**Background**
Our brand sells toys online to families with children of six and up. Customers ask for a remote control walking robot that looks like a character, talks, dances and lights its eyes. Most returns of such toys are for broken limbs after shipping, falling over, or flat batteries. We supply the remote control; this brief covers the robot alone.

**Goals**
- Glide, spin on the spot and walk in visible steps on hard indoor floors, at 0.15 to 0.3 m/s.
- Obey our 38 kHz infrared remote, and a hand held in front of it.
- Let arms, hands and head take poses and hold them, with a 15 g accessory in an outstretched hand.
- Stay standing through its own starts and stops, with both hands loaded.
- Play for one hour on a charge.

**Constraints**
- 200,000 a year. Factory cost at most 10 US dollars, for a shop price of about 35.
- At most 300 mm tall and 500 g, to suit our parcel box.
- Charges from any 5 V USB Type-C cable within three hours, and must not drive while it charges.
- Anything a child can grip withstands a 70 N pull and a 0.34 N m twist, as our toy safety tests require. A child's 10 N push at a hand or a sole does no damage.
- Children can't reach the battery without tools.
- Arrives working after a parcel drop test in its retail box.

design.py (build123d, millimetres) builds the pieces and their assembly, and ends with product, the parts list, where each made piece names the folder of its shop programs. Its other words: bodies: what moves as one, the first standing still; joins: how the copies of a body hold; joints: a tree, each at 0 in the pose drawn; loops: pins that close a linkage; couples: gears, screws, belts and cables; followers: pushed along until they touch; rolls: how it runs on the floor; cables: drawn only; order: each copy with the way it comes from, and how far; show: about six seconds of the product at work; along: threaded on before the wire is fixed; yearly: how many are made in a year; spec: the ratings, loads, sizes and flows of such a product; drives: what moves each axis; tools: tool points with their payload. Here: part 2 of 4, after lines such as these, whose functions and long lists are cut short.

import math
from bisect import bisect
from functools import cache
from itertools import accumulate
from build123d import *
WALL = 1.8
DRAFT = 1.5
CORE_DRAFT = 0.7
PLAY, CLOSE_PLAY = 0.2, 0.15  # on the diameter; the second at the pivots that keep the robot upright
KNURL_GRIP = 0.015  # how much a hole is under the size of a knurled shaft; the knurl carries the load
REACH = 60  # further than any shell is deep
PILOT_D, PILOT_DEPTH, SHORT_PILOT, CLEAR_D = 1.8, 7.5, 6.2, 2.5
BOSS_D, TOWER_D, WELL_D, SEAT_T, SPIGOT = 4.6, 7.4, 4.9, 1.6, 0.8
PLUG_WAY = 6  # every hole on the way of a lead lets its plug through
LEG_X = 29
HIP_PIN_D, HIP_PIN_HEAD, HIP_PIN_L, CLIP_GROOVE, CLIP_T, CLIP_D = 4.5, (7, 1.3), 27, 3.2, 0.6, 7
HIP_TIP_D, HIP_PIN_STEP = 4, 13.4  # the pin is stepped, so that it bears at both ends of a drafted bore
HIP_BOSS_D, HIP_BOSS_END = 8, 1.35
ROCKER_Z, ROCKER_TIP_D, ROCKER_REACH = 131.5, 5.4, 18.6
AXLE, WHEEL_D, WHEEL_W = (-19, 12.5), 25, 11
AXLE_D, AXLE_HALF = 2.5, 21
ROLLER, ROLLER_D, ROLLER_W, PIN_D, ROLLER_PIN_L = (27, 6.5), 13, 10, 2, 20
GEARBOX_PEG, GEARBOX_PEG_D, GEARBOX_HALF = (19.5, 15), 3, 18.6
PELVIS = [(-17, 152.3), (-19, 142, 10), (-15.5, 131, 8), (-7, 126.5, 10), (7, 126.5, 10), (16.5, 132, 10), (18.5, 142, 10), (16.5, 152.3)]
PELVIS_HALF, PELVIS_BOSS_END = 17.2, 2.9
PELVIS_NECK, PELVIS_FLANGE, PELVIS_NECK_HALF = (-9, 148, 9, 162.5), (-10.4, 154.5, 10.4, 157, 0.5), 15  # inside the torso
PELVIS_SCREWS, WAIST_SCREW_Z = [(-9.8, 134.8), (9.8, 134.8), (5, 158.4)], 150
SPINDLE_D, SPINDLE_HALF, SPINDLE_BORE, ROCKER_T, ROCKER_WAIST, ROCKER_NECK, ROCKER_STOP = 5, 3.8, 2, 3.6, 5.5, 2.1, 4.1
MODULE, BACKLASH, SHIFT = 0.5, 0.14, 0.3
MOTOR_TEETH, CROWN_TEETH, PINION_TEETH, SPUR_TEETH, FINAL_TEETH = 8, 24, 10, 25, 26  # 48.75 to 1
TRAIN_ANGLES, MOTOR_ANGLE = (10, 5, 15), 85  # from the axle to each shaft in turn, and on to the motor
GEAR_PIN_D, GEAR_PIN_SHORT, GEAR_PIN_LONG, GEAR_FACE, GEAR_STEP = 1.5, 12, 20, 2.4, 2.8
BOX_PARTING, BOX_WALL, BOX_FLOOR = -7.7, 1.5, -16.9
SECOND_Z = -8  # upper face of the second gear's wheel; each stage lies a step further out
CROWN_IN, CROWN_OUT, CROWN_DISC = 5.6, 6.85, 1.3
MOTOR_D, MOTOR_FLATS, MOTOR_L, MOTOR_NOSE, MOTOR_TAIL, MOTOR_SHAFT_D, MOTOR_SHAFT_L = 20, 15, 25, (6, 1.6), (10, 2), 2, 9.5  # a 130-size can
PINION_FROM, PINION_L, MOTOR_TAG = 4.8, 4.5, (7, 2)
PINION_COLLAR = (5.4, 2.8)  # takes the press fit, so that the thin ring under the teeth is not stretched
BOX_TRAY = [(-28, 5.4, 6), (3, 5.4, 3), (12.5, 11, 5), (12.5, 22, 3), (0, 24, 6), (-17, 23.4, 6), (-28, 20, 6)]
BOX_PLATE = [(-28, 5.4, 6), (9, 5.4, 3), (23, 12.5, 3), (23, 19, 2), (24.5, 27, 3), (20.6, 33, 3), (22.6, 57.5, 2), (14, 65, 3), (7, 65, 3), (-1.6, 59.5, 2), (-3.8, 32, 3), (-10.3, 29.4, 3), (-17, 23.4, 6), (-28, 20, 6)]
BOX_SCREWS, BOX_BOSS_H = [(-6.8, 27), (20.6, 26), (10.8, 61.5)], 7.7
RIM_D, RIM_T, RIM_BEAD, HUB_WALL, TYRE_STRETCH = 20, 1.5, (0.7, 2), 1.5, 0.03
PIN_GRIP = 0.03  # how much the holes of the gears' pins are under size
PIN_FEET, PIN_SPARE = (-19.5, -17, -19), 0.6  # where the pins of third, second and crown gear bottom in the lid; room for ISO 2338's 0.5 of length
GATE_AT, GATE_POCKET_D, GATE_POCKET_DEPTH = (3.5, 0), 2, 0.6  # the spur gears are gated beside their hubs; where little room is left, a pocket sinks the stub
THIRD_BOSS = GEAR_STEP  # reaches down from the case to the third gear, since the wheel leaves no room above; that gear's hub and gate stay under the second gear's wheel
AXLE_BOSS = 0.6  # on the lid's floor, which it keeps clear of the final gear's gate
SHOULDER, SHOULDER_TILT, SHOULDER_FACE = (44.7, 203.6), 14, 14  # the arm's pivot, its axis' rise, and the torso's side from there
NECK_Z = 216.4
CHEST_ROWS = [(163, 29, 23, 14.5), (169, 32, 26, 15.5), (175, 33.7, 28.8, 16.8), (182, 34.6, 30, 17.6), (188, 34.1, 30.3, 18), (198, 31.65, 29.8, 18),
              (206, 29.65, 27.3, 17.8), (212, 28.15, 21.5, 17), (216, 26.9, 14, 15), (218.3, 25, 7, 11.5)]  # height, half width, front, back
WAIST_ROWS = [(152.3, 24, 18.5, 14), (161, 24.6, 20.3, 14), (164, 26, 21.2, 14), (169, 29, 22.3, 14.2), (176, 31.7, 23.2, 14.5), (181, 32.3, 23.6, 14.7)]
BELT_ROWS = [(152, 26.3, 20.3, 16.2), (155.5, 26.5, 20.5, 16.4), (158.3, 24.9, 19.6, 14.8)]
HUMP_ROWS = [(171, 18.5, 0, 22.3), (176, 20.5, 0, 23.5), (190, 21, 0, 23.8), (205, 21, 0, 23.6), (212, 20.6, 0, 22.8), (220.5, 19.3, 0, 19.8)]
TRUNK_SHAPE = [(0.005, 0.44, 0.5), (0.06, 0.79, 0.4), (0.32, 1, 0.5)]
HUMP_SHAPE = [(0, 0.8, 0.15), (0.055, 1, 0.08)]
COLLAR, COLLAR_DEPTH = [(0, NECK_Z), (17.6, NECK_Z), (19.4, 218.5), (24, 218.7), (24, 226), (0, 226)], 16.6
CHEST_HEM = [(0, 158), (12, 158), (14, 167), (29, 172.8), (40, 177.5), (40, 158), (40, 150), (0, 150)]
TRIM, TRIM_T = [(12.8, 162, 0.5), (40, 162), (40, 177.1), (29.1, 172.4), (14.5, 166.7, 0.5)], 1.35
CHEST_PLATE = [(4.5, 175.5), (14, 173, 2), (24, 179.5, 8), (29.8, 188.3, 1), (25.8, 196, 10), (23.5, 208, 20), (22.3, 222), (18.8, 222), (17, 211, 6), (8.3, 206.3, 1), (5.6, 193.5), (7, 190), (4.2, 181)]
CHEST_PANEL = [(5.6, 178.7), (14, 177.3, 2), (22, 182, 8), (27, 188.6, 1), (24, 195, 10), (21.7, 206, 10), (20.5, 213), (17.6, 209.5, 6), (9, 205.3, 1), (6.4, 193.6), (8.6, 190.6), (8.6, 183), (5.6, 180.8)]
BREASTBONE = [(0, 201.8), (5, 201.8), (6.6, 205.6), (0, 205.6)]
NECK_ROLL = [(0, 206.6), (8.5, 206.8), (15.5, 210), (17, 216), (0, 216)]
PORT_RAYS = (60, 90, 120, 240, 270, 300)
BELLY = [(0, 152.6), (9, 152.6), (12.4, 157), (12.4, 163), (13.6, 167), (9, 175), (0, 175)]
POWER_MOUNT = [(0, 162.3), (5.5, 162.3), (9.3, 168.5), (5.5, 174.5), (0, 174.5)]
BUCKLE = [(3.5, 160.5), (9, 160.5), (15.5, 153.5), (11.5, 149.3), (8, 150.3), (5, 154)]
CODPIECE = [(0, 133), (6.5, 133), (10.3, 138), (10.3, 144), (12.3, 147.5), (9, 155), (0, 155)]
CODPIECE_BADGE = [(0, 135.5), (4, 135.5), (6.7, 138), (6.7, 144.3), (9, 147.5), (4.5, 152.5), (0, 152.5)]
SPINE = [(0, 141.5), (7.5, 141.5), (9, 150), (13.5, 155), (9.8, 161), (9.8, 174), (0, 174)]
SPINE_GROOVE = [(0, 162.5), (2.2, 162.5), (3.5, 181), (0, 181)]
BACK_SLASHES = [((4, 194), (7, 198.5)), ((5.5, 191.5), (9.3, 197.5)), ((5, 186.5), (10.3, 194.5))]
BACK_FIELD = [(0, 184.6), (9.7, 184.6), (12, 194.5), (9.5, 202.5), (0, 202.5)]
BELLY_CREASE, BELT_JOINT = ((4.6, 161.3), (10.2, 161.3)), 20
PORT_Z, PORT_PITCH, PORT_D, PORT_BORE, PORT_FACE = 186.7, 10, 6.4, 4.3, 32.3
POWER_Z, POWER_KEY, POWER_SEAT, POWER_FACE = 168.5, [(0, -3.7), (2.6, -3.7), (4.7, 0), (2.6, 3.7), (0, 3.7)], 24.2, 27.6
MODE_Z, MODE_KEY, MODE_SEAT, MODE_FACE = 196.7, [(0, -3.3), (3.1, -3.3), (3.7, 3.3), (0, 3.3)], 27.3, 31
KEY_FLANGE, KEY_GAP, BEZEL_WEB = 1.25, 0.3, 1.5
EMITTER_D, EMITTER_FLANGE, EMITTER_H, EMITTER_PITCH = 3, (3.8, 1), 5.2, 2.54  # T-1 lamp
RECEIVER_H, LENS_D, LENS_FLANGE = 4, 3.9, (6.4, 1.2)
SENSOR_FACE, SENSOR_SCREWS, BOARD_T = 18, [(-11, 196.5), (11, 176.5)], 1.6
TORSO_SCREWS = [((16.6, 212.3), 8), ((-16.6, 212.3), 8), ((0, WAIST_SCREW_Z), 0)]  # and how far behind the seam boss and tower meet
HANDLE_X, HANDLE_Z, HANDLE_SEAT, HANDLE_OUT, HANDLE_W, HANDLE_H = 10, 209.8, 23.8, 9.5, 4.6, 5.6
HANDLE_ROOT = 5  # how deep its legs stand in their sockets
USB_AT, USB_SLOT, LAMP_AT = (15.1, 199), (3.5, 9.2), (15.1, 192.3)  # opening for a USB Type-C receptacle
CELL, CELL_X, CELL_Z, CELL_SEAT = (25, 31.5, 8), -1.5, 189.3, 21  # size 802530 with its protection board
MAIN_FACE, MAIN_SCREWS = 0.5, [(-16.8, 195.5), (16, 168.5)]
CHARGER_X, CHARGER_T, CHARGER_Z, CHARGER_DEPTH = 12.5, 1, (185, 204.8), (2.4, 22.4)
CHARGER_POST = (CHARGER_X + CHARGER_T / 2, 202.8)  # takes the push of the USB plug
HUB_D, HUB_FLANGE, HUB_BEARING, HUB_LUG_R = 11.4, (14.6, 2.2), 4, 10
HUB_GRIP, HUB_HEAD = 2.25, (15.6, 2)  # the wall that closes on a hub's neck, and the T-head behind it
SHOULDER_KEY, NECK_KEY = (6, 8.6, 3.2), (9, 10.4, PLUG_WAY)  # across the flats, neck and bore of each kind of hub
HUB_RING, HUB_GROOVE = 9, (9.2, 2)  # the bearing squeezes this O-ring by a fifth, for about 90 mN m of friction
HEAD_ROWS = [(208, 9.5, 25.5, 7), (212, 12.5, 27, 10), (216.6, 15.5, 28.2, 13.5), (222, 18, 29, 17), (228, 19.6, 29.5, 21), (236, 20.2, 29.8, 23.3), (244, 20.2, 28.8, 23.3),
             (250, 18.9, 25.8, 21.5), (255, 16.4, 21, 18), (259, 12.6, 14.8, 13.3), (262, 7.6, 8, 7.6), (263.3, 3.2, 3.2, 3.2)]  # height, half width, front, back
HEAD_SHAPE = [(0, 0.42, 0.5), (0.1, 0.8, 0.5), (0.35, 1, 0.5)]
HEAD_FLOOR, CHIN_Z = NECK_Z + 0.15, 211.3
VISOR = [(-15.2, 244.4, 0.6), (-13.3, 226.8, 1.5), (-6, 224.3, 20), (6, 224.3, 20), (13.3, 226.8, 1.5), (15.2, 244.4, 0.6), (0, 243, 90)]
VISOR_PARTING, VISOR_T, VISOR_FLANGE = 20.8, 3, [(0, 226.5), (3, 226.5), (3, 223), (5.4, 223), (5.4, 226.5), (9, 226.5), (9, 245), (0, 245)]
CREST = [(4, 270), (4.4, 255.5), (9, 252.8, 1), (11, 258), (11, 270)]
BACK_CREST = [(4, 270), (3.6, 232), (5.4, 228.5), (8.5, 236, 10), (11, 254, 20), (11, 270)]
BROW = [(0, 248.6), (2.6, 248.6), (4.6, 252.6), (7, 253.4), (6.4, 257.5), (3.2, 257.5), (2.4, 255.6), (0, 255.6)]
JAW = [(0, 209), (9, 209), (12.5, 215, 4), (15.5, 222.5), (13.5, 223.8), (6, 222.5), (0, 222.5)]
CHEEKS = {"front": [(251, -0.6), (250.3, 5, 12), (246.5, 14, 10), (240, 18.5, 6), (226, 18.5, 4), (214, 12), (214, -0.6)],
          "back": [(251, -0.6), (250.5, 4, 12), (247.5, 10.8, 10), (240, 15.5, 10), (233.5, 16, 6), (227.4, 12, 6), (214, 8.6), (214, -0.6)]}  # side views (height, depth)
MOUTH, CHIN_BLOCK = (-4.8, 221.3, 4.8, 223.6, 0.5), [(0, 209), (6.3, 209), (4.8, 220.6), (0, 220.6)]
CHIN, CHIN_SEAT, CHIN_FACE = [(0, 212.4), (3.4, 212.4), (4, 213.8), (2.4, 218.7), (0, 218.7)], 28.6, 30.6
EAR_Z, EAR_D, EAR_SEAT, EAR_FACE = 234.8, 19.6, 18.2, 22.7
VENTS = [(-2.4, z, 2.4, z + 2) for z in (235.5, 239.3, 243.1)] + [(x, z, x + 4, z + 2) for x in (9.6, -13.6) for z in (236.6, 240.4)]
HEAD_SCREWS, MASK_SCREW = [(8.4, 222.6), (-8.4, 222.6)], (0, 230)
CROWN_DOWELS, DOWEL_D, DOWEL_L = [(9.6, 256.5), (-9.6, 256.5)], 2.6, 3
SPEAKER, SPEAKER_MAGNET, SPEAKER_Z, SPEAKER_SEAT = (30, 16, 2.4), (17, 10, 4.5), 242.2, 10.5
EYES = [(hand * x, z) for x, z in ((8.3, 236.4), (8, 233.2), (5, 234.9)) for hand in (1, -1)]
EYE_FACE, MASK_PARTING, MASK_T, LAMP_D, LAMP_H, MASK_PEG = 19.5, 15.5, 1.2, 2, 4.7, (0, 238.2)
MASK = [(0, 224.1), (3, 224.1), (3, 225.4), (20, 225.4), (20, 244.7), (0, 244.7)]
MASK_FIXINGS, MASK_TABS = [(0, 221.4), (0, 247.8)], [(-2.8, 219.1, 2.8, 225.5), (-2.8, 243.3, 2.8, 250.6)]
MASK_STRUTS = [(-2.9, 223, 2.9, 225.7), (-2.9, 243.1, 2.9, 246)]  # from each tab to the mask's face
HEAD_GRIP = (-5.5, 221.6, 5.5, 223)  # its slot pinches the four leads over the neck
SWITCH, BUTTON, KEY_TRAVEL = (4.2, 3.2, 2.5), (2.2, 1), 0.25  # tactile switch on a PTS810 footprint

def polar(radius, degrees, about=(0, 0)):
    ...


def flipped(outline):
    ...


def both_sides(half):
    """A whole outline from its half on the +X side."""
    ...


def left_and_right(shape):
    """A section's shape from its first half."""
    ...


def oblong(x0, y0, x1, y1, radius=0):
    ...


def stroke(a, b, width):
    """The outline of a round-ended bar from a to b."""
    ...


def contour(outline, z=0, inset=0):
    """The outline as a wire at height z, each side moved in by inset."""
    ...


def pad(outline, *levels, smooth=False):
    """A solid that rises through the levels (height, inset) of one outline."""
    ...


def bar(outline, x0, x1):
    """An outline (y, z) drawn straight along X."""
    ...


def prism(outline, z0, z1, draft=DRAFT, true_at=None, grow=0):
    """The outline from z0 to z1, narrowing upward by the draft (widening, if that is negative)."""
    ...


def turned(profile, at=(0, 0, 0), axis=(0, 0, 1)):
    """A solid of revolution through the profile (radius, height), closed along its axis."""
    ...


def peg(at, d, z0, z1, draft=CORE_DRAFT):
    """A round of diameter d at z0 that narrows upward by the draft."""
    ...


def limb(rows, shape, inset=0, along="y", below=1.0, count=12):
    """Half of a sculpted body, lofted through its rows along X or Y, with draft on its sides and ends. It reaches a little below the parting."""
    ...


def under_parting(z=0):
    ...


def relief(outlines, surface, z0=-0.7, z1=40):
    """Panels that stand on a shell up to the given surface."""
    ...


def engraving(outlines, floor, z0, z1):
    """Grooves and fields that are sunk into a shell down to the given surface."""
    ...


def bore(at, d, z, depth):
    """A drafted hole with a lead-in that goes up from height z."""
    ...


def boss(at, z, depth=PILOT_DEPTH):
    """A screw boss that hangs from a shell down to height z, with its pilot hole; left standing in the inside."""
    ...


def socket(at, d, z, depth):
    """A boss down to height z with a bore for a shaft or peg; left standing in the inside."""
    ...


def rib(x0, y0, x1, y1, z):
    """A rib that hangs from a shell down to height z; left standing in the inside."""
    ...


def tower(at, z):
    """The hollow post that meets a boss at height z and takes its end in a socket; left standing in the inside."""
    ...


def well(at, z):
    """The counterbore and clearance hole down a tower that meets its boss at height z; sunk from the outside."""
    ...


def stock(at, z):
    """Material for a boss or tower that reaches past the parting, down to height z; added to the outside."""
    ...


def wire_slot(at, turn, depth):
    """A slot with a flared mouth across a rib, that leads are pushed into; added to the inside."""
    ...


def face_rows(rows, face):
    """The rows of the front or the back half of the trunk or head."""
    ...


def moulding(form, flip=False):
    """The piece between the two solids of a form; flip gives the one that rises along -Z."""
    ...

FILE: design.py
def make_rocker():
    """Turns on its spindle in the pelvis; a ball in each thigh sends one leg back as the other goes forward."""
    with BuildPart() as rocker:
        with BuildSketch():
            Polygon(*both_sides([(3, -ROCKER_WAIST), (ROCKER_REACH - 1, -ROCKER_NECK), (ROCKER_REACH - 1, ROCKER_NECK), (3, ROCKER_WAIST)]), align=None)
        extrude(amount=ROCKER_T / 2, both=True)
        with Locations((ROCKER_REACH, 0), (-ROCKER_REACH, 0)):
            Sphere(ROCKER_TIP_D / 2)
        Box(3 * ROCKER_REACH, 3 * ROCKER_WAIST, ROCKER_T, mode=Mode.INTERSECT)
        r, collar = SPINDLE_D / 2, ROCKER_T / 2 + PLAY
        half = [(r - 0.3, -SPINDLE_HALF), (r, 0.3 - SPINDLE_HALF), (r, -collar), (r + 0.9, -collar)]
        add(turned([*half, *((x, -z) for x, z in half[::-1])]))
        Cylinder(SPINDLE_BORE / 2, 2 * SPINDLE_HALF, mode=Mode.SUBTRACT)
    return rocker.part


def hip_pin_profile():
    r, tip, (head_d, head_t) = HIP_PIN_D / 2, HIP_TIP_D / 2, HIP_PIN_HEAD
    return [(tip - 0.4, -HIP_PIN_L), (tip, 0.4 - HIP_PIN_L), (tip, -HIP_PIN_STEP - 0.7), (r, -HIP_PIN_STEP), (r, 0), (head_d / 2, 0), (head_d / 2, head_t - 0.3), (head_d / 2 - 0.3, head_t)]


def make_hip_pin():
    """Head at the top, knurled under it for the thigh; the groove takes the E-clip inside the pelvis."""
    with BuildPart() as pin:
        add(turned(hip_pin_profile()))
        with BuildSketch(Plane.XY.offset(-hip_clip_depth())):
            Circle(HIP_PIN_D)
            Circle(CLIP_GROOVE / 2, mode=Mode.SUBTRACT)
        extrude(amount=-CLIP_T - 0.05, mode=Mode.SUBTRACT)
    return pin.part


def hip_clip_depth():
    return LEG_X - HIP_BOSS_END - PELVIS_BOSS_END + 0.05


def make_e_clip():
    with BuildPart() as clip:
        with BuildSketch():
            Circle(CLIP_D / 2)
            Circle(CLIP_GROOVE / 2, mode=Mode.SUBTRACT)
            Rectangle(CLIP_D, 0.85 * CLIP_GROOVE, align=(Align.MIN, Align.CENTER), mode=Mode.SUBTRACT)
        extrude(amount=CLIP_T)
    return clip.part


# ======================================== Foot drive


def gear_shafts():
    """The axle, then the third, second and crown gears' shafts."""
    shafts = [AXLE]
    for wheel, angle in zip((FINAL_TEETH, SPUR_TEETH, SPUR_TEETH), TRAIN_ANGLES):
        shafts.append(polar(MODULE * (wheel + PINION_TEETH) / 2, angle, shafts[-1]))
    return shafts


def gear_turns():
    """How each of those stands, so that the teeth mesh, and last the motor's pinion."""
    turns = [0]
    for wheel, angle in zip((FINAL_TEETH, SPUR_TEETH, SPUR_TEETH), TRAIN_ANGLES):
        turns.append(angle + 180 + 180 / PINION_TEETH - (turns[-1] - angle) * wheel / PINION_TEETH)
    return turns + [180 / MOTOR_TEETH + (MOTOR_ANGLE - turns[-1]) * CROWN_TEETH / MOTOR_TEETH]


def motor_plane(along=0):
    """On the motor's axis, so far from the crown gear's; Z points at the gear and X toward its teeth."""
    return Plane((*polar(along, MOTOR_ANGLE, gear_shafts()[3]), 0), x_dir=(0, 0, -1), z_dir=(*polar(-1, MOTOR_ANGLE), 0))


def motor_front():
    return PINION_FROM + MOTOR_SHAFT_L


def teeth(count, shift):
    """The face of a 20 degree involute gear with a tooth on +X."""
    pressure, pitch = math.radians(20), MODULE * count / 2
    base, root, tip = pitch * math.cos(pressure), pitch - MODULE * (1.25 - shift), pitch + MODULE * (1 + min(shift, shift / 2))

    def half_angle(r):
        roll = math.acos(min(base / r, 1))
        thick = (MODULE * (math.pi / 2 + 2 * shift * math.tan(pressure)) - BACKLASH / 2) / (2 * pitch)
        return math.degrees(thick + math.tan(pressure) - pressure - math.tan(roll) + roll)

    low = max(base, root + 0.05)
    radii, edges, step = [low, (low + tip) / 2, tip], [], 360 / count
    for k in range(count):
        rising, falling = ([polar(r, k * step + hand * half_angle(r)) for r in radii] for hand in (-1, 1))
        feet = [polar(root, k * step + hand * half_angle(low)) for hand in (-1, 1)]
        edges += [Edge.make_line(feet[0], rising[0]), Edge.make_three_point_arc(*rising), Edge.make_line(rising[2], falling[2]), Edge.make_three_point_arc(*falling[::-1]),
                  Edge.make_line(falling[0], feet[1]), Edge.make_line(feet[1], polar(root, (k + 1) * step - half_angle(low)))]
    return Face(Wire(edges))


def toothed(count, shift, z0, z1):
    return Solid.extrude(Pos(Z=z0) * teeth(count, shift), (0, 0, z1 - z0))


def compound_gear(top, hub_end):
    """A wheel whose upper face lies at top, with its pinion under it and a hub up to the case."""
    low, end = top - GEAR_FACE, top - GEAR_FACE - GEAR_STEP - 0.3
    with BuildPart() as gear:
        add(toothed(SPUR_TEETH, -SHIFT, low, top))
        add(toothed(PINION_TEETH, SHIFT, end, low))
        add(peg((0, 0), 3.6, top - 0.1, hub_end - 0.1))
        add(peg(GATE_AT, GATE_POCKET_D, top - GATE_POCKET_DEPTH, top + 0.1, -DRAFT), mode=Mode.SUBTRACT)
        add(peg((0, 0), GEAR_PIN_D + 0.15, end - 1, 0, 0), mode=Mode.SUBTRACT)
    return gear.part


def make_second_gear():
    return compound_gear(SECOND_Z, BOX_PARTING)


def make_third_gear():
    return compound_gear(SECOND_Z - GEAR_STEP, BOX_PARTING - THIRD_BOSS)


def crown_pitch_z():
    return -MODULE * (MOTOR_TEETH / 2 + SHIFT)


def make_crown_gear():
    pitch_z, end = crown_pitch_z(), SECOND_Z - GEAR_FACE - 0.3
    root, tip = pitch_z - 1.25 * MODULE, pitch_z + 0.8 * MODULE
    with BuildPart() as gear:
        add(peg((0, 0), 2 * CROWN_OUT + 0.1, root - CROWN_DISC, root, 0))
        add(toothed(PINION_TEETH, SHIFT, end, root - CROWN_DISC))
        add(peg((0, 0), 3.8, root, -1.2))
        flanks = [Plane.YZ.offset(r) * contour([(-foot, root - 0.1), (foot, root - 0.1), (land, tip), (-land, tip)]) for r, foot, land in ((CROWN_IN, 0.46, 0.16), (CROWN_OUT - 0.02, 0.6, 0.07))]
        with PolarLocations(0, CROWN_TEETH):
            add(Solid.make_loft(flanks, ruled=True))
        add(peg((0, 0), GEAR_PIN_D + 0.15, end - 1, 0, 0), mode=Mode.SUBTRACT)
    return gear.part


def make_final_gear():
    top = SECOND_Z - 2 * GEAR_STEP
    with BuildPart() as gear:
        add(toothed(FINAL_TEETH, -SHIFT, top - GEAR_FACE, top))
        add(turned([(2.2, BOX_FLOOR + AXLE_BOSS + 0.1), (2.25, top), (2.15, BOX_PARTING - 0.1)]))
        add(peg((0, 0), AXLE_D - KNURL_GRIP, BOX_FLOOR, 0, 0), mode=Mode.SUBTRACT)
    return gear.part

def make_motor_pinion():
    r = MOTOR_SHAFT_D / 2
    with BuildPart() as pinion:
        add(toothed(MOTOR_TEETH, SHIFT, 0, PINION_L))
        add(peg((0, 0), PINION_COLLAR[0], -PINION_COLLAR[1], 0))
        add(turned([(r - KNURL_GRIP / 2, -PINION_COLLAR[1] - 1), (r - KNURL_GRIP / 2, -0.5), (r + 0.01, 0), (r + 0.01, PINION_L + 1)]), mode=Mode.SUBTRACT)
    return pinion.part


def make_motor():
    """Origin on its front face; the flats face X."""
    with BuildPart() as motor:
        with BuildSketch():
            Circle(MOTOR_D / 2)
            Rectangle(MOTOR_FLATS, MOTOR_D + 1, mode=Mode.INTERSECT)
        extrude(amount=-MOTOR_L)
        add([peg((0, 0), MOTOR_NOSE[0], -1, MOTOR_NOSE[1], 0), peg((0, 0), MOTOR_TAIL[0], -MOTOR_L - MOTOR_TAIL[1], -1, 0)])
        with Locations([(0, hand * MOTOR_TAG[0], -MOTOR_L) for hand in (1, -1)]):
            Box(1.8, 0.4, 2 * MOTOR_TAG[1])
        add(peg((0, 0), MOTOR_SHAFT_D + 0.06, 2 - MOTOR_L, MOTOR_SHAFT_L, 0), mode=Mode.SUBTRACT)
    return motor.part


def make_motor_shaft():
    return dowel(MOTOR_SHAFT_D, MOTOR_SHAFT_L, 2.1 - MOTOR_L)


def dowel_profile(d, end, start):
    return [(0.4 * d, start), (d / 2, start + 0.1 * d), (d / 2, end - 0.1 * d), (0.4 * d, end)]


def dowel(d, end, start=0):
    with BuildPart() as pin:
        add(turned(dowel_profile(d, end, start)))
    return pin.part


def round_motor(along0, along1, half):
    """An outline round the motor's axis."""
    x, y = gear_shafts()[3]
    return [polar(hand * half, MOTOR_ANGLE - 90, polar(along, MOTOR_ANGLE, (x, y))) + (0.6,) for along, hand in ((along0, -1), (along0, 1), (along1, 1), (along1, -1))]


def box_post(height):
    """Stands against the boot and enters its socket."""
    r = GEARBOX_PEG_D / 2
    return turned([(2.9, -0.5), (2.6, height), (r, height), (r - 0.03, height + 2.1), (r - 0.3, height + 2.5)], (*GEARBOX_PEG, 0))


@cache
def gearbox_case_form():
    """The half that cradles the motor and the crown gear; its plate lies between the gears and the wheel."""
    axle, third, second, crown = gear_shafts()
    axis, front = -BOX_PARTING, motor_front()
    deep = axis + MOTOR_FLATS / 2 + 0.05
    third_end, second_end, crown_end = (axis + foot + length + PIN_SPARE for foot, length in zip(PIN_FEET, (GEAR_PIN_SHORT, GEAR_PIN_SHORT, GEAR_PIN_LONG)))
    with BuildPart() as outside:
        add(prism(BOX_PLATE, -0.5, BOX_WALL + 0.1))
        add(prism(round_motor(front - 0.1, front + MOTOR_L + 0.1, MOTOR_D / 2 + 0.1), -0.4, deep + BOX_WALL, CORE_DRAFT, deep, BOX_WALL))
        add(prism(round_motor(2, front, 3.3), -0.3, axis + 3.3 + BOX_WALL, CORE_DRAFT, axis, BOX_WALL))
        add(peg(crown, 2 * (CROWN_OUT + 0.3 + BOX_WALL), -0.2, axis + 3.5 + BOX_WALL))
        add([peg(at, BOSS_D + 0.2, 0.5, BOX_BOSS_H) for at in BOX_SCREWS])
        add(box_post(axis + GEARBOX_HALF - 0.1))
        add([peg(third, 4, 0.5, third_end + 1), peg(second, 4, 0.5, second_end + 1), peg(third, 4.4, -THIRD_BOSS - 1, -0.2, 0)])
        add(peg(axle, AXLE_D + 0.15, -0.1, 3, 0), mode=Mode.SUBTRACT)
    with BuildPart() as inside:
        add(under_parting())
        add(prism(round_motor(front - 0.05, front + MOTOR_L + 0.1, MOTOR_D / 2 + 0.1), -1, deep, 0.55, deep))
        add(prism(round_motor(2, front + 1, 3.15), -1, axis + 3.15, 0.55, axis))
        add(prism(round_motor(front + MOTOR_L - 1, front + MOTOR_L + 3, 8.4), -1, axis + 5.4, CORE_DRAFT))
        add(peg(crown, 2 * (CROWN_OUT + 0.24), -1, axis + 3.4, 0.55))
        add(socket(crown, GEAR_PIN_D + 0.1, axis - 1.1, crown_end - axis + 1.1), mode=Mode.SUBTRACT)
        add(peg(third, 3.6, -THIRD_BOSS, 0.5, -CORE_DRAFT), mode=Mode.SUBTRACT)
        add([bore(third, GEAR_PIN_D + 0.11, -THIRD_BOSS, THIRD_BOSS + third_end), bore(second, GEAR_PIN_D + 0.1, 0, second_end)])
        add([bore(at, PILOT_D, 0, SHORT_PILOT) for at in BOX_SCREWS])
        add(bore(GEARBOX_PEG, 2.6, 0, axis + GEARBOX_HALF - 2.5))
    return outside.part, inside.part


@cache
def gearbox_lid_form():
    """The tray over the gears, whose blind holes hold their shafts, and the lid over the motor."""
    axle, third, second, crown = gear_shafts()
    deep = BOX_PARTING - BOX_FLOOR
    seats = [(at, BOX_PARTING - SECOND_Z + GEAR_FACE + stages * GEAR_STEP + 0.4, BOX_PARTING - foot) for at, stages, foot in zip((third, second, crown), (2, 1, 0), PIN_FEET)]
    with BuildPart() as outside:
        add(prism(BOX_PLATE, -0.5, BOX_WALL))
        add(prism(BOX_TRAY, -0.4, deep + BOX_WALL, 1, grow=-0.1))
        add(box_post(BOX_PARTING + GEARBOX_HALF - 0.1))
        add([peg(at, CLEAR_D, -0.1, 3, 0) for at in BOX_SCREWS], mode=Mode.SUBTRACT)
        add(peg(axle, AXLE_D + 0.15, deep - AXLE_BOSS - 0.1, deep + 3, 0), mode=Mode.SUBTRACT)
        add([peg(at, 4.2, deep + 0.5, foot + 1.1) for at, face, foot in seats if foot + 1.1 > deep + BOX_WALL])
    with BuildPart() as inside:
        add(under_parting())
        add(prism(BOX_TRAY, -1, deep, 1, grow=-BOX_WALL))
        add(prism(oblong(axle[0] - 4.6, 3, axle[0] + 4.6, 9), -1, deep - 0.1))
        add([peg(at, 3.8, face, REACH, -CORE_DRAFT) for at, face, foot in seats], mode=Mode.SUBTRACT)
        add(peg(axle, BOSS_D, deep - AXLE_BOSS, REACH, -CORE_DRAFT), mode=Mode.SUBTRACT)
        add([peg(at, GEAR_PIN_D - PIN_GRIP, face - 0.1, foot, 0) for at, face, foot in seats])
        add(bore(GEARBOX_PEG, 2.6, 0, BOX_PARTING + GEARBOX_HALF - 2.5))
    return outside.part, inside.part


def make_gearbox_case():
    return moulding(gearbox_case_form())


def make_gearbox_lid():
    return moulding(gearbox_lid_form(), flip=True)


def make_axle():
    """Knurled where the final gear and the wheel are pressed on."""
    return dowel(AXLE_D, AXLE_HALF, -AXLE_HALF)


def spoked(outside, bore_d, half):
    """A wheel with the outer profile given for Z > 0, cored from both sides down to a web."""
    with BuildPart() as wheel:
        add(turned([*((x, -z) for x, z in outside[:0:-1]), *outside]))
        for way in (1, -1):
            rim = outside[-1][0] - RIM_T + 0.2
            hollow = turned([(rim - 0.15, 0.8), (rim, half + 0.1)], axis=(0, 0, way))
            add(hollow - turned([(bore_d / 2 + HUB_WALL + 0.15, 0), (bore_d / 2 + HUB_WALL, half + 1)], axis=(0, 0, way)), mode=Mode.SUBTRACT)
        add(peg((0, 0), bore_d, -half - 1, half + 1, 0), mode=Mode.SUBTRACT)
    return wheel.part


def rim_profile():
    r, (high, wide) = RIM_D / 2, RIM_BEAD
    return [(r + high, 0), (r + high - 0.05, wide / 2 - 0.3), (r, wide / 2), (r - 0.08, WHEEL_W / 2)]


def make_wheel():
    return spoked(rim_profile(), AXLE_D - KNURL_GRIP, WHEEL_W / 2)


def make_tyre():
    """Stretched over the wheel's bead."""
    r, half = WHEEL_D / 2, WHEEL_W / 2
    seat = [(x * (1 - TYRE_STRETCH), z + 0.1 * (z == half)) for x, z in rim_profile()]
    with BuildPart() as tyre:
        add(turned([(r - 0.1, -half, 0.8), (r, 0), (r - 0.1, half, 0.8)]))
        add(turned([*((x, -z) for x, z in seat[:0:-1]), *seat]), mode=Mode.SUBTRACT)
    return tyre.part


def make_heel_roller():
    r, half = ROLLER_D / 2, ROLLER_W / 2
    return spoked([(r, 0), (r - 0.1, half - 0.5), (r - 0.5, half)], PIN_D + PLAY, half)


# ======================================== Torso


@cache
def trunk_skin(part, face, inset=0):
    rows, shape, below, count = {"chest": (CHEST_ROWS, TRUNK_SHAPE, 1, 20), "waist": (WAIST_ROWS, TRUNK_SHAPE, 1.6, 11),
                                 "belt": (BELT_ROWS, TRUNK_SHAPE, 0.8, 7), "hump": (HUMP_ROWS, HUMP_SHAPE, 1.15, 12)}[part]
    return limb(face_rows(rows, face), left_and_right(shape), inset, below=below, count=count)


def at_height(half, z):
    return [(x, y + z, 0.6) for x, y in both_sides(half) if x]


def whole(half, radius=0.6):
    return [(x, y, radius) for x, y in both_sides(half) if x]


def hub_planes():
    """Where the hubs leave the torso, Z pointing out: left shoulder, right shoulder, neck."""
    x, y = polar(-SHOULDER_FACE, SHOULDER_TILT, SHOULDER)
    u, v = polar(1, SHOULDER_TILT)
    return [Plane(at, x_dir=(0, 0, 1), z_dir=way) for at, way in (((x, y, 0), (u, v, 0)), ((-x, y, 0), (-u, v, 0)), ((0, NECK_Z, 0), (0, 1, 0)))]


def hub_bearing(plane):
    """The thickened wall that a hub and its ring turn in; left standing in the inside."""
    return plane * Plane.YZ * prism(oblong(-HUB_FLANGE[0] / 2 - 0.4, -HUB_BEARING, HUB_FLANGE[0] / 2 + 0.4, -1.3), -0.2, 32, -0.55, HUB_LUG_R)


def shoulder_stops():
    """Ribs under and behind each shoulder's hub; its lug turns half a turn from the one to the other."""
    end, r = -HUB_BEARING - HUB_FLANGE[1] - 0.2, HUB_FLANGE[0] / 2 + 0.3
    ribs = [((r - 0.2, HUB_LUG_R + 0.4), 0.03), ((0.03, 2.2), r)]
    return [plane * Plane.YZ * prism(oblong(down * u0, end, down * u1, -1.6), z, 24, -0.55, HUB_LUG_R) for plane, down in zip(hub_planes(), (1, -1)) for (u0, u1), z in ribs]


def neck_hollow(wall=0):
    """The hollow that the head sits in; it falls away toward the chest."""
    outline = [(-21.5, 224), (-18, NECK_Z, 2), (18, NECK_Z, 2), (21.5, 224)]
    return Solid.make_loft([contour([(x, y - drop * (y == NECK_Z), *r) for x, y, *r in outline], z, -wall - 0.03 * z) for z, drop in ((-3, -0.05), (3.5, 0.05), (34, 8.8))], ruled=True)


def trunk_outside(face):
    """Chest, waist and belt, which both halves have."""
    with BuildPart() as trunk:
        add(trunk_skin("chest", face))
        add(prism(whole(CHEST_HEM[:-3] + CHEST_HEM[-2:], 0), -3, 34, -CORE_DRAFT), mode=Mode.SUBTRACT)
        add(trunk_skin("waist", face))
        add(trunk_skin("belt", face).cut(*engraving([oblong(x - 0.4, 150, x + 0.4, 160) for x in (BELT_JOINT, -BELT_JOINT)], trunk_skin("belt", face, 0.5), 5, 24)))
        add([plane * turned([(HUB_FLANGE[0] / 2 + 0.5, -1.5), (HUB_FLANGE[0] / 2, 0)]) for plane in hub_planes()[:2]])
    return trunk.part


def trunk_inside(face):
    with BuildPart() as room:
        add(trunk_skin("chest", face, WALL))
        add(prism(whole(CHEST_HEM[:-3] + CHEST_HEM[-2:], 0), -4, 34, -CORE_DRAFT, grow=WALL), mode=Mode.SUBTRACT)
        add(trunk_skin("waist", face, WALL))
    return room.part


def trunk_openings(pelvis_depth):
    """Room for the pelvis, its neck and the three hubs."""
    pelvis = prism(oblong(-PELVIS_HALF - 3, 120, PELVIS_HALF + 3, BELT_ROWS[0][0] + 0.62), -1, pelvis_depth, CORE_DRAFT)
    neck = prism(oblong(-PELVIS_NECK_HALF - 0.1, 145, PELVIS_NECK_HALF + 0.1, 157), -1, PELVIS_NECK[2] + 0.15, CORE_DRAFT, PELVIS_NECK[2])
    return [pelvis, neck, *(plane * turned([(HUB_D / 2 + 0.1, -HUB_BEARING - 1), (HUB_D / 2 + 0.1, 0.6)]) for plane in hub_planes())]


@cache
def torso_front_form():
    keys = [at_height(POWER_KEY, POWER_Z), at_height(MODE_KEY, MODE_Z)]
    with BuildPart() as outside:
        add(trunk_outside("front"))
        add(relief([CHEST_PLATE, flipped(CHEST_PLATE), whole(BREASTBONE)], trunk_skin("chest", "front", -0.9)))
        add(relief([CHEST_PANEL, flipped(CHEST_PANEL)], trunk_skin("chest", "front", -1.7), 8))
        add(relief([whole(NECK_ROLL, 3)], trunk_skin("chest", "front", -1.3), 8))
        add(neck_hollow(), mode=Mode.SUBTRACT)
        add(pad(whole(BELLY), (12, 0), (22.6, 0.2), (24, 1.6)))
        add([prism(stroke(*((hand * x, y) for x, y in BELLY_CREASE), 0.7), 23.6, 24.5, -10) for hand in (1, -1)], mode=Mode.SUBTRACT)
        add(pad(whole(POWER_MOUNT), (20, 0), (24.8, 0.2), (26, 1.3)))
        add(pad(oblong(-3.2, 153.2, 3.2, 164), (20, 0), (24.4, 0.1), (24.9, 0.6)))
        add([pad(wing, (14, 0), (21.6, 0.2), (23.3, 1.5)) for wing in (BUCKLE, flipped(BUCKLE))])
        add(pad(whole(CODPIECE), (16, 0), (21, 0.2), (21.9, 1)))
        add(pad(whole(CODPIECE_BADGE), (20.5, 0), (22.4, 0.1), (22.9, 0.6)))
        add(prism(stroke((-6.4, CODPIECE_BADGE[3][1] + 0.5), (6.4, CODPIECE_BADGE[3][1] + 0.5), 0.6), 22.6, 23.5, -10), mode=Mode.SUBTRACT)
        add(turned([(5.6, 28.5), (5.3, 30.7), (4.3, 31.3)], (0, PORT_Z, 0)))
        add([prism(stroke(*(polar(r, angle, (0, PORT_Z)) for r in (3.2, 5.6)), 0.7), 30.55, 32, -10) for angle in PORT_RAYS], mode=Mode.SUBTRACT)
        add([stock(at, -behind) for at, behind in TORSO_SCREWS if behind])
        add(peg(CHARGER_POST, 5, -CHARGER_DEPTH[0] - 1, -0.3, 0))
        add([peg(at, BOSS_D + 0.6, -0.5, 19.8, 0) for at, behind in TORSO_SCREWS if not behind])
        add(prism(oblong(-2.3, WAIST_SCREW_Z + 0.5, 2.3, WAIST_SCREW_Z + 3), PELVIS_NECK[2], 19.6, 0))
        add([peg((k * PORT_PITCH, PORT_Z), PORT_D + PLAY, 25, 35, -CORE_DRAFT) for k in (-1, 0, 1)], mode=Mode.SUBTRACT)
        add(prism(oblong(-PORT_PITCH, PORT_Z - 0.8, PORT_PITCH, PORT_Z + 0.8), 25.5, 35, -CORE_DRAFT), mode=Mode.SUBTRACT)
        add([prism(key, seat - 0.3, 35, -CORE_DRAFT, grow=PLAY) for key, seat in zip(keys, (POWER_SEAT, MODE_SEAT))], mode=Mode.SUBTRACT)
    with BuildPart() as inside:
        add(trunk_inside("front"))
        add(neck_hollow(WALL), mode=Mode.SUBTRACT)
        add([hub_bearing(plane) for plane in hub_planes()], mode=Mode.SUBTRACT)
        add(pad(whole([(0, 156), (9.5, 156), (11, 167), (8, 178), (0, 178)]), (10, 0), (22.1, 0.5)))
        add(prism(oblong(-15.5, PORT_Z - 6, 15.5, MODE_Z + 5.5, 2), MODE_SEAT, 33, -DRAFT), mode=Mode.SUBTRACT)
        add(prism(keys[0], 15, POWER_SEAT, grow=1.6))
        add(under_parting())
        add(trunk_openings(-PELVIS[1][0] + 0.3))
        add([boss(at, -behind) for at, behind in TORSO_SCREWS], mode=Mode.SUBTRACT)
        add(peg(CHARGER_POST, 3.4, 0.05 - CHARGER_DEPTH[0], REACH, -0.55), mode=Mode.SUBTRACT)
        add(rib(-1.9, WAIST_SCREW_Z + 1.3, 1.9, WAIST_SCREW_Z + 3.5, PELVIS_NECK[2] + 0.3), mode=Mode.SUBTRACT)
        add([boss(at, SENSOR_FACE, SHORT_PILOT) for at in SENSOR_SCREWS], mode=Mode.SUBTRACT)
    return outside.part, inside.part


@cache
def torso_back_form():
    slashes = [stroke((hand * a[0], a[1]), (hand * b[0], b[1]), 1.2) for a, b in BACK_SLASHES for hand in (1, -1)]
    legs, root = [(x, HANDLE_Z) for x in (HANDLE_X, -HANDLE_X)], HANDLE_SEAT - HANDLE_ROOT
    sockets = [stroke(*((x, z + way * (HANDLE_H - HANDLE_W) / 2) for way in (-1, 1)), HANDLE_W + 0.1) for x, z in legs]
    with BuildPart() as outside:
        add(trunk_outside("back"))
        add(trunk_skin("hump", "back"))
        add(pad(whole(SPINE), (10, 0), (19.4, 0.2), (21, 1.6)))
        add(prism(whole(BACK_FIELD), 23.45, 26, -30), mode=Mode.SUBTRACT)
        add([prism(slash, 23.1, 26, -10) for slash in slashes], mode=Mode.SUBTRACT)
        add(prism(whole(SPINE_GROOVE), 22.6, 26, -10), mode=Mode.SUBTRACT)
        add(prism(whole([(0, 156), (2.4, 156), (3.2, 170), (0, 170)]), 20.3, 22, -10), mode=Mode.SUBTRACT)
        add([prism(outline, root, 26, -0.55) for outline in sockets], mode=Mode.SUBTRACT)
        add([peg(at, CLEAR_D, root - SEAT_T - 0.1, root + 0.1, 0) for at in legs], mode=Mode.SUBTRACT)
        add(prism(stroke(*((USB_AT[0], USB_AT[1] + way * (USB_SLOT[1] - USB_SLOT[0]) / 2) for way in (-1, 1)), USB_SLOT[0]), 12, 26, -0.55), mode=Mode.SUBTRACT)
        add(peg(LAMP_AT, 1.5, 17, 26, -CORE_DRAFT), mode=Mode.SUBTRACT)
        add([peg(at, TOWER_D + 0.8, -2, 18.9, 0) for at, behind in TORSO_SCREWS if not behind])
        add([well(at, behind) for at, behind in TORSO_SCREWS], mode=Mode.SUBTRACT)
    with BuildPart() as inside:
        add(trunk_inside("back"))
        add(trunk_skin("hump", "back", WALL))
        add(prism(oblong(-22, NECK_Z - WALL, 22, 230), -3, 30, -CORE_DRAFT), mode=Mode.SUBTRACT)
        add([hub_bearing(plane) for plane in hub_planes()], mode=Mode.SUBTRACT)
        add(shoulder_stops(), mode=Mode.SUBTRACT)
        add(pad(oblong(-7.6, 156, 7.6, 176), (8, 0), (18.6, 0.4)))
        add(prism(oblong(CELL_X - CELL[0] / 2 - 1.4, 170, CELL_X + CELL[0] / 2 + 0.6, HANDLE_Z - 2), CELL_SEAT, 30, -DRAFT), mode=Mode.SUBTRACT)
        add([rib(x - HANDLE_W / 2 - 1.5, z - HANDLE_H / 2 - 1.5, x + HANDLE_W / 2 + 1.5, NECK_Z, root - SEAT_T) for x, z in legs], mode=Mode.SUBTRACT)
        add(rib(CELL_X - CELL[0] / 2 - 1.6, CELL_Z - 10, CELL_X - CELL[0] / 2 - 0.4, CELL_Z - 1, CELL_SEAT - 6), mode=Mode.SUBTRACT)
        add([rib(CHARGER_X - 1.3, z + way * 1.6, CHARGER_X + CHARGER_T + 1.3, z - way * 0.7, 9) for z, way in zip(CHARGER_Z, (-1, 1))], mode=Mode.SUBTRACT)
        add(prism(oblong(CHARGER_X - 0.05, CHARGER_Z[0] - 0.1, CHARGER_X + CHARGER_T + 0.05, CHARGER_Z[1] + 0.1), 8, CHARGER_DEPTH[1], 0.55, CHARGER_DEPTH[1]))
        add(under_parting())
        add(prism(whole(COLLAR, 1), -1, COLLAR_DEPTH, CORE_DRAFT, 0))
        add(trunk_openings(PELVIS[-2][0] + 0.3))
        add([tower(at, behind) - prism(oblong(-25, NECK_Z - 0.2, 25, 230), -2, 40, 0) for at, behind in TORSO_SCREWS], mode=Mode.SUBTRACT)
        add([bore(at, BOSS_D + 0.6, 0, behind) for at, behind in TORSO_SCREWS if behind])
        add([boss(at, MAIN_FACE + BOARD_T, SHORT_PILOT) for at in MAIN_SCREWS], mode=Mode.SUBTRACT)
    return outside.part, inside.part


def make_torso_front():
    return moulding(torso_front_form())


def make_torso_back():
    return moulding(torso_back_form(), flip=True)


@cache
def trim_form(face, hand):
    with BuildPart() as outside:
        add(trunk_skin("waist", face, -TRIM_T))
        add(prism(TRIM if hand > 0 else flipped(TRIM), -2, 30, CORE_DRAFT, 0), mode=Mode.INTERSECT)
    with BuildPart() as inside:
        add(trunk_skin("waist", face, -0.06))
        add(under_parting())
    return outside.part, inside.part


def make_left_front_trim():
    return moulding(trim_form("front", 1))


def make_right_front_trim():
    return moulding(trim_form("front", -1))


def make_left_back_trim():
    return moulding(trim_form("back", 1), flip=True)


def make_right_back_trim():
    return moulding(trim_form("back", -1), flip=True)


def handle_pilots():
    """Drawn by a slide from the ends of the legs."""
    return [turned([(PILOT_D / 2 + 0.35, -0.1), (PILOT_D / 2, 0.25), (PILOT_D / 2 - 0.07, PILOT_DEPTH)], (x, -HANDLE_ROOT, 0), (0, 1, 0)) for x in (HANDLE_X, -HANDLE_X)]


def make_handle():
    """The loop on the back, lying flat; its legs point to -Y, into their sockets, and are screwed from inside."""
    with BuildPart() as handle:
        with BuildLine() as way:
            half = [(HANDLE_X, -HANDLE_ROOT), (HANDLE_X, HANDLE_OUT - 4), (HANDLE_X - 4, HANDLE_OUT)]
            FilletPolyline(*both_sides(half), radius=4)
        with BuildSketch(Plane.XZ.offset(HANDLE_ROOT)):
            with Locations((HANDLE_X, 0)):
                SlotOverall(HANDLE_H, HANDLE_W, rotation=90)
        sweep(path=way.line)
        chamfer(handle.edges().group_by(Axis.Y)[0], 0.3)
        add(handle_pilots(), mode=Mode.SUBTRACT)
    return handle.part


def key(outline, seat, face):
    """A push key: its flange lies behind the chest's wall, its stem a little clear of the switch."""
    with BuildPart() as button:
        add(pad(at_height(outline, 0), (seat - 0.3, 0), (face - 0.5, 0.05), (face, 0.5)))
        add(prism(at_height(outline, 0), seat - KEY_FLANGE, seat, grow=1))
        add(peg((0, 0), 2.8, SENSOR_FACE + SWITCH[2] + KEY_GAP, seat - 1, -DRAFT))
    return button.part


def make_power_key():
    return key(POWER_KEY, POWER_SEAT, POWER_FACE)


def make_mode_key():
    return key(MODE_KEY, MODE_SEAT, MODE_FACE)


def make_sensor_bezel():
    """Three light-tight tubes from the sensor board to the chest: an emitter's lens stands in each outer one, the receiver's lens between them."""
    web = MODE_SEAT - BEZEL_WEB
    throats = {"emitter": [(EMITTER_D / 2 + 0.1, web), (EMITTER_D / 2 + 0.12, web + 2), (PORT_BORE / 2 - 0.05, web + 3)], "receiver": [(PORT_BORE / 2 - 0.1, web)]}
    with BuildPart() as bezel:
        add(prism(oblong(-PORT_PITCH - 4.2, -5.45, PORT_PITCH + 4.2, 5.45, 4), web, MODE_SEAT - 0.05))
        add(prism(oblong(-PORT_PITCH, -0.7, PORT_PITCH, 0.7), web + 0.5, PORT_FACE - 1, CORE_DRAFT))
        for k, shroud, kind in ((-1, 4.6, "emitter"), (0, 8.6, "receiver"), (1, 4.6, "emitter")):
            at = (k * PORT_PITCH, 0, 0)
            add(turned([(shroud / 2 + 1, SENSOR_FACE + 0.05), (shroud / 2 + 1.1, web + 0.2), (PORT_D / 2, web + 0.2), (PORT_D / 2 - 0.08, PORT_FACE)], at))
            add(turned([(shroud / 2, SENSOR_FACE), (shroud / 2 - 0.08, web), *throats[kind], (PORT_BORE / 2, PORT_FACE + 0.1)], at), mode=Mode.SUBTRACT)
    return bezel.part


def make_receiver_lens():
    """A polished rod that takes infrared from all round the port's mouth and pipes it down to the receiver; only its flange touches the bezel."""
    r, seat, (flange_d, flange_t), tip = LENS_D / 2, MODE_SEAT - BEZEL_WEB, LENS_FLANGE, PORT_FACE - 0.3
    with BuildPart() as lens:
        add(turned([(r - 0.05, SENSOR_FACE + RECEIVER_H + 0.3), (r, seat - flange_t), (flange_d / 2, seat - flange_t), (flange_d / 2 - 0.05, seat), (r, seat), (r - 0.08, tip, 0.8), (0, tip)]))
    return lens.part


def make_emitter():
    """Origin on the board; it stands on its legs, with its flange against the bezel."""
    (flange_d, flange_t), seat, r = EMITTER_FLANGE, MODE_SEAT - BEZEL_WEB - SENSOR_FACE - 0.05, EMITTER_D / 2
    with BuildPart() as emitter:
        add(turned([(flange_d / 2, seat - flange_t), (flange_d / 2, seat), (r, seat), (r, seat - flange_t + EMITTER_H, r), (0, seat - flange_t + EMITTER_H)]))
        with Locations((0, EMITTER_PITCH / 2), (0, -EMITTER_PITCH / 2)):
            Box(0.5, 0.5, seat - 0.5, align=(Align.CENTER, Align.CENTER, Align.MIN))
    return emitter.part

def hub(wide, neck_d, bore_d, lug=False):
    """Turns with its friction ring in the torso's wall (Z = 0 is its outer face). Its T-head lies along X, between the cheeks of a shoulder cap or of the head."""
    r, (flange_d, flange_t), (head_d, head_t), seat = HUB_D / 2, HUB_FLANGE, HUB_HEAD, -HUB_BEARING - 0.05
    root, near, far = HUB_GROOVE[0] / 2, (HUB_GROOVE[1] - HUB_BEARING) / 2, (-HUB_GROOVE[1] - HUB_BEARING) / 2
    with BuildPart() as spool:
        add(turned([(flange_d / 2 - 0.1, seat - flange_t), (flange_d / 2, seat - 0.4), (flange_d / 2 - 0.6, seat), (r, seat), (r, far), (root, far), (root, near), (r, near), (r, 0),
                    (neck_d / 2, 0), (neck_d / 2, HUB_GRIP), (head_d / 2 - 0.5, HUB_GRIP), (head_d / 2, HUB_GRIP + 0.3), (head_d / 2, HUB_GRIP + head_t)]))
        with BuildSketch():
            Circle(head_d)
            Rectangle(3 * head_d, wide, mode=Mode.SUBTRACT)
        extrude(amount=HUB_GRIP + head_t, mode=Mode.SUBTRACT)
        if lug:
            with BuildSketch(Plane.XZ.rotated((0, 0, -45))):
                Polygon((r, seat - flange_t + 0.05), (HUB_LUG_R, seat - flange_t + 0.15), (HUB_LUG_R, seat - 0.2), (r, seat - 0.1), align=None)
            revolve(axis=Axis.Z, revolution_arc=90)
        add(hub_core(bore_d), mode=Mode.SUBTRACT)
    return spool.part


def make_hub():
    return hub(*SHOULDER_KEY, lug=True)


def make_neck_hub():
    return hub(*NECK_KEY)


def hub_core(bore_d):
    """The slide that forms the bore and the flange's end face."""
    end, r = -HUB_BEARING - 0.05 - HUB_FLANGE[1], HUB_FLANGE[0] / 2 - 0.1
    return turned([(r + 1, end - 15), (r, end), (PLUG_WAY / 2 + 0.5, end), (PLUG_WAY / 2 + 0.15, end + 0.6), (PLUG_WAY / 2 + 0.1, -1.8), (bore_d / 2 + 0.06, -1.4),
                   (bore_d / 2, HUB_GRIP + HUB_HEAD[1] + 0.5)])


def hub_cheeks(plane, wide):
    """The pad under a hub's T-head and the two cheeks that take its torque, which doesn't wedge the seam open; left standing in the inside."""
    half, reach = wide / 2, HUB_HEAD[0] / 2
    blocks = [(oblong(-half - 1.5, 1, half + 1.5, HUB_GRIP + 0.1), -3), *((oblong(way * (half - 0.2), 1.2, way * (half + 1.7), HUB_GRIP + HUB_HEAD[1]), 1.4) for way in (1, -1))]
    return [plane * Plane.YZ * prism(outline, z, 32, -0.55, reach) for outline, z in blocks]


def hub_notch(plane, wide, neck_d):
    """Half of the hole for a hub's neck, and of the pocket for its T-head."""
    half, reach = wide / 2 + 0.05, HUB_HEAD[0] / 2
    return [plane * Plane.YZ * prism(oblong(-half - 0.03, -1, half + 0.03, HUB_GRIP + 0.5), -1, neck_d / 2 + 0.1, 0.55, neck_d / 2),
            plane * Plane.YZ * prism(oblong(-half, HUB_GRIP - 0.08, half, HUB_GRIP + HUB_HEAD[1] + 0.3), -0.9, reach + 0.2, 0.55, reach)]


# ======================================== Head


@cache
def head_skin(face, inset=0):
    return limb(face_rows(HEAD_ROWS, face), left_and_right(HEAD_SHAPE), inset, count=22)


def neck_plane():
    return hub_planes()[2]


def ear_seat(hand):
    r = EAR_D / 2 + 0.1
    return turned([(r - 1.8, 10), (r - 1.8, EAR_SEAT - 0.4), (r, EAR_SEAT), (r, 25)], (0, EAR_Z, 0), (hand, 0, 0))


def head_outside(face):
    """The skull with the raised cheeks round its ears."""
    cheeks = [bar(CHEEKS[face], hand * 12, hand * 24) & head_skin(face, -0.6) for hand in (1, -1)]
    return head_skin(face).fuse(*cheeks)


def head_inside(face):
    """The room with its floor, the ears' seats and the cheeks for the neck's hub."""
    with BuildPart() as room:
        add(head_skin(face, WALL))
        add(rib(-22, HEAD_FLOOR + 0.05 if face == "front" else 200, 22, NECK_Z + HUB_GRIP - 0.12, -3), mode=Mode.SUBTRACT)
        add([prism(oblong(hand * (EAR_SEAT - 1.5), EAR_Z - 11, hand * 24, EAR_Z + 11), -3, 28, -CORE_DRAFT) for hand in (1, -1)], mode=Mode.SUBTRACT)
        add(hub_cheeks(neck_plane(), NECK_KEY[0]), mode=Mode.SUBTRACT)
        add(under_parting())
        add([ear_seat(1), ear_seat(-1), *hub_notch(neck_plane(), *NECK_KEY[:2])])
    return room.part


def speaker_box():
    """The wall that joins the speaker's rim to the slots in the back of the head, and keeps its front from its back; left standing in the inside."""
    rim = oblong(-SPEAKER[0] / 2, SPEAKER_Z - SPEAKER[1] / 2, SPEAKER[0] / 2, SPEAKER_Z + SPEAKER[1] / 2, 2)
    wall = prism(oblong(0.8 - EAR_SEAT, rim[0][1] - 1.3, EAR_SEAT - 0.8, rim[2][1] + 1.3), SPEAKER_SEAT - 2, 30, -0.55)
    return wall - prism(rim, SPEAKER_SEAT - 3, SPEAKER_SEAT, 3, SPEAKER_SEAT, 0.1) - prism(rim, SPEAKER_SEAT - 1, 31, 0.55, SPEAKER_SEAT, -1)


@cache
def head_front_form():
    with BuildPart() as outside:
        add(head_outside("front"))
        add(relief([CREST, flipped(CREST)], head_skin("front", -1)))
        add(relief([whole(BROW)], head_skin("front", -1.6), 8))
        add((prism(VISOR, 8, 40, CORE_DRAFT, 24, grow=1.1) + prism([(x, y, 0.6) for x, y, *_ in both_sides(JAW) if x], 9, 40, CORE_DRAFT, 24)) & head_skin("front", -0.6))
        add(pad(oblong(*MOUTH), (26, 0), (30, 0.1), (30.6, 0.6)))
        add(pad(whole(CHIN_BLOCK), (22, -1.2), (28.8, 0), (29.8, 0.7)))
        add(prism(whole(CHIN), CHIN_SEAT, 32, -DRAFT, grow=0.08), mode=Mode.SUBTRACT)
        add(prism(VISOR, VISOR_PARTING - 5, 35, -CORE_DRAFT, 24, grow=0.1), mode=Mode.SUBTRACT)
    with BuildPart() as inside:
        add(head_inside("front"))
        add(bar([(HEAD_FLOOR, -1), (HEAD_FLOOR - 0.1, 7), (CHIN_Z, 27), (CHIN_Z - 0.3, 33), (200, 33), (200, -1)], -24, 24))
        add([boss(at, 0) for at in HEAD_SCREWS], mode=Mode.SUBTRACT)
        add([rib(0.7 * x, NECK_Z + 1, 1.17 * x, z - 1.5, SPIGOT + 0.3) for x, z in HEAD_SCREWS], mode=Mode.SUBTRACT)
        add([boss(at, MASK_PARTING + SEAT_T, SHORT_PILOT) for at in MASK_FIXINGS], mode=Mode.SUBTRACT)
        add(rib(-1.5, NECK_Z + 1, 1.5, MASK_FIXINGS[0][1] - 1.6, MASK_PARTING + SEAT_T + 0.3), mode=Mode.SUBTRACT)
        add([socket(at, DOWEL_D + 0.1, 0.05, DOWEL_L + 0.3) for at in CROWN_DOWELS], mode=Mode.SUBTRACT)
    return outside.part, inside.part


@cache
def head_back_form():
    with BuildPart() as outside:
        add(head_outside("back"))
        add(bar([(HEAD_FLOOR - 0.05, -3), (HEAD_FLOOR + 0.4, 25), (200, 25), (200, -3)], -24, 24), mode=Mode.SUBTRACT)
        add(relief([BACK_CREST, flipped(BACK_CREST)], head_skin("back", -0.9)))
        add([prism(oblong(*vent, 0.5), 13, 28, -CORE_DRAFT, 20) for vent in VENTS], mode=Mode.SUBTRACT)
        add([stock(at, 0) for at in (*HEAD_SCREWS, MASK_SCREW)])
        add([peg(at, DOWEL_D + 1, -DOWEL_L - 1, -0.2, 0) for at in CROWN_DOWELS])
        add([well(at, 0) for at in (*HEAD_SCREWS, MASK_SCREW)], mode=Mode.SUBTRACT)
    with BuildPart() as inside:
        add(head_inside("back"))
        add([tower(at, 0) for at in (*HEAD_SCREWS, MASK_SCREW)], mode=Mode.SUBTRACT)
        add([rib(x - 3, NECK_Z + 1, x + 3, z - 2.7, 0.1) for x, z in HEAD_SCREWS], mode=Mode.SUBTRACT)
        add([speaker_box(), rib(*HEAD_GRIP, 0.1) - wire_slot((0, (HEAD_GRIP[1] + HEAD_GRIP[3]) / 2), 90, 2.4)], mode=Mode.SUBTRACT)
        r = DOWEL_D / 2
        add([turned([(r - 0.35, -DOWEL_L), (r - 0.03, 0.4 - DOWEL_L), (r, 0.05), (r + 0.8, 0.05), (r + 1.1, 30)], (*at, 0)) for at in CROWN_DOWELS], mode=Mode.SUBTRACT)
    return outside.part, inside.part


def make_head_front():
    return moulding(head_front_form())


def make_head_back():
    return moulding(head_back_form(), flip=True)


@cache
def visor_form():
    """The pane fills the window; its flange is cemented behind the wall."""
    with BuildPart() as outside:
        add(prism(VISOR, VISOR_PARTING - 0.5, 35, CORE_DRAFT, 24, grow=-0.1) & head_skin("front", 0.2))
        add(prism(whole(VISOR_FLANGE), VISOR_PARTING - 0.7, 35, CORE_DRAFT, 24) & head_skin("front", WALL + 0.06))
    with BuildPart() as inside:
        add(head_skin("front", VISOR_T))
        add(under_parting(VISOR_PARTING))
    return outside.part, inside.part


def make_visor():
    return moulding(visor_form())


def make_chin_insert():
    with BuildPart() as chin:
        add(pad(whole(CHIN), (CHIN_SEAT, 0), (CHIN_FACE - 0.4, 0.05), (CHIN_FACE, 0.4)))
        add([prism(stroke((x, 214.6), (x, 216.4), 0.7), CHIN_FACE - 0.3, CHIN_FACE + 1, -10) for x in (1, -1)], mode=Mode.SUBTRACT)
    return chin.part


def make_ear_disc():
    """A stepped dome with three slits at each side; Z = 0 is its seat."""
    r, top = EAR_D / 2, EAR_FACE - EAR_SEAT
    with BuildPart() as disc:
        add(turned([(r - 1.7, -0.35), (r, 0), (r - 0.05, top - 2.7, 0.5), (r - 1.6, top - 1.5, 0.4), (r - 2.6, top - 1.4), (r - 2.7, top - 0.9, 0.2), (r - 4.2, top - 0.7, 0.2),
                    (r - 4.5, top - 1.3), (r - 5, top - 1.3), (r - 5.8, top - 0.2, 3), (0, top)]))
        add(turned([(r - 1.9, -1), (r - 2.2, top - 3.2)]), mode=Mode.SUBTRACT)
        add([prism(stroke((hand * 2.4, y), (hand * (3.9 - 0.25 * abs(y)), y), 0.9), top - 1.1, top + 1, -8) for hand in (1, -1) for y in (-2, 0, 2)], mode=Mode.SUBTRACT)
        add([prism(oblong(hand * 5.2, -0.7, hand * 7.8, 0.7), top - 1.6, top + 1, -8) for hand in (1, -1)], mode=Mode.SUBTRACT)
    return disc.part


@cache
def eye_mask_form():
    """A black shell close behind the visor, with a hole for each lamp; its tabs are screwed to the face, and its post carries the eye board and takes the head's upper screw."""
    r = BOSS_D / 2
    with BuildPart() as outside:
        add(head_skin("front", VISOR_T + 0.15))
        add(prism([corner for corner in both_sides(MASK) if corner[0]], MASK_PARTING - 1, 35, CORE_DRAFT), mode=Mode.INTERSECT)
        add([prism(oblong(*tab, 1), MASK_PARTING - 0.5, MASK_PARTING + SEAT_T) for tab in MASK_TABS])
        add([peg(at, CLEAR_D, MASK_PARTING - 0.1, MASK_PARTING + SEAT_T + 0.1, 0) for at in MASK_FIXINGS], mode=Mode.SUBTRACT)
        add(peg(MASK_SCREW, BOSS_D + 1, -1, MASK_PARTING, 0))
        add([peg(at, LAMP_D + 0.15, 21, 28, -1.5) for at in EYES], mode=Mode.SUBTRACT)
    with BuildPart() as inside:
        add(head_skin("front", VISOR_T + 0.15 + MASK_T))
        add(prism(oblong(-21, MASK[0][1] + 0.5, 21, MASK[-1][1] + 0.3), MASK_PARTING - 3, 35, 0), mode=Mode.INTERSECT)
        add([rib(*strut, MASK_PARTING - 1) for strut in MASK_STRUTS], mode=Mode.SUBTRACT)
        add(under_parting(MASK_PARTING))
        add(turned([(r, 0), (r + 0.21, EYE_FACE), (r + 0.8, EYE_FACE), (r + 0.9, 28)], (*MASK_SCREW, 0)) - bore(MASK_SCREW, PILOT_D, 0, 2 * PILOT_DEPTH), mode=Mode.SUBTRACT)
        add(turned([(0.8, EYE_FACE - BOARD_T - 0.4), (1, EYE_FACE - BOARD_T), (1, EYE_FACE), (1.5, EYE_FACE), (1.6, 28)], (*MASK_PEG, 0)), mode=Mode.SUBTRACT)
    return outside.part, inside.part


def make_eye_mask():
    return moulding(eye_mask_form())


def make_speaker():
    """Its cone opens toward -Z."""
    with BuildPart() as speaker:
        add([block(*SPEAKER, 2), block(*SPEAKER_MAGNET, 1.5)])
        add(pad(oblong(-SPEAKER[0] / 2, -SPEAKER[1] / 2, SPEAKER[0] / 2, SPEAKER[1] / 2, 6), (-0.1, 1.5), (1.2, 4.5)), mode=Mode.SUBTRACT)
    return speaker.part
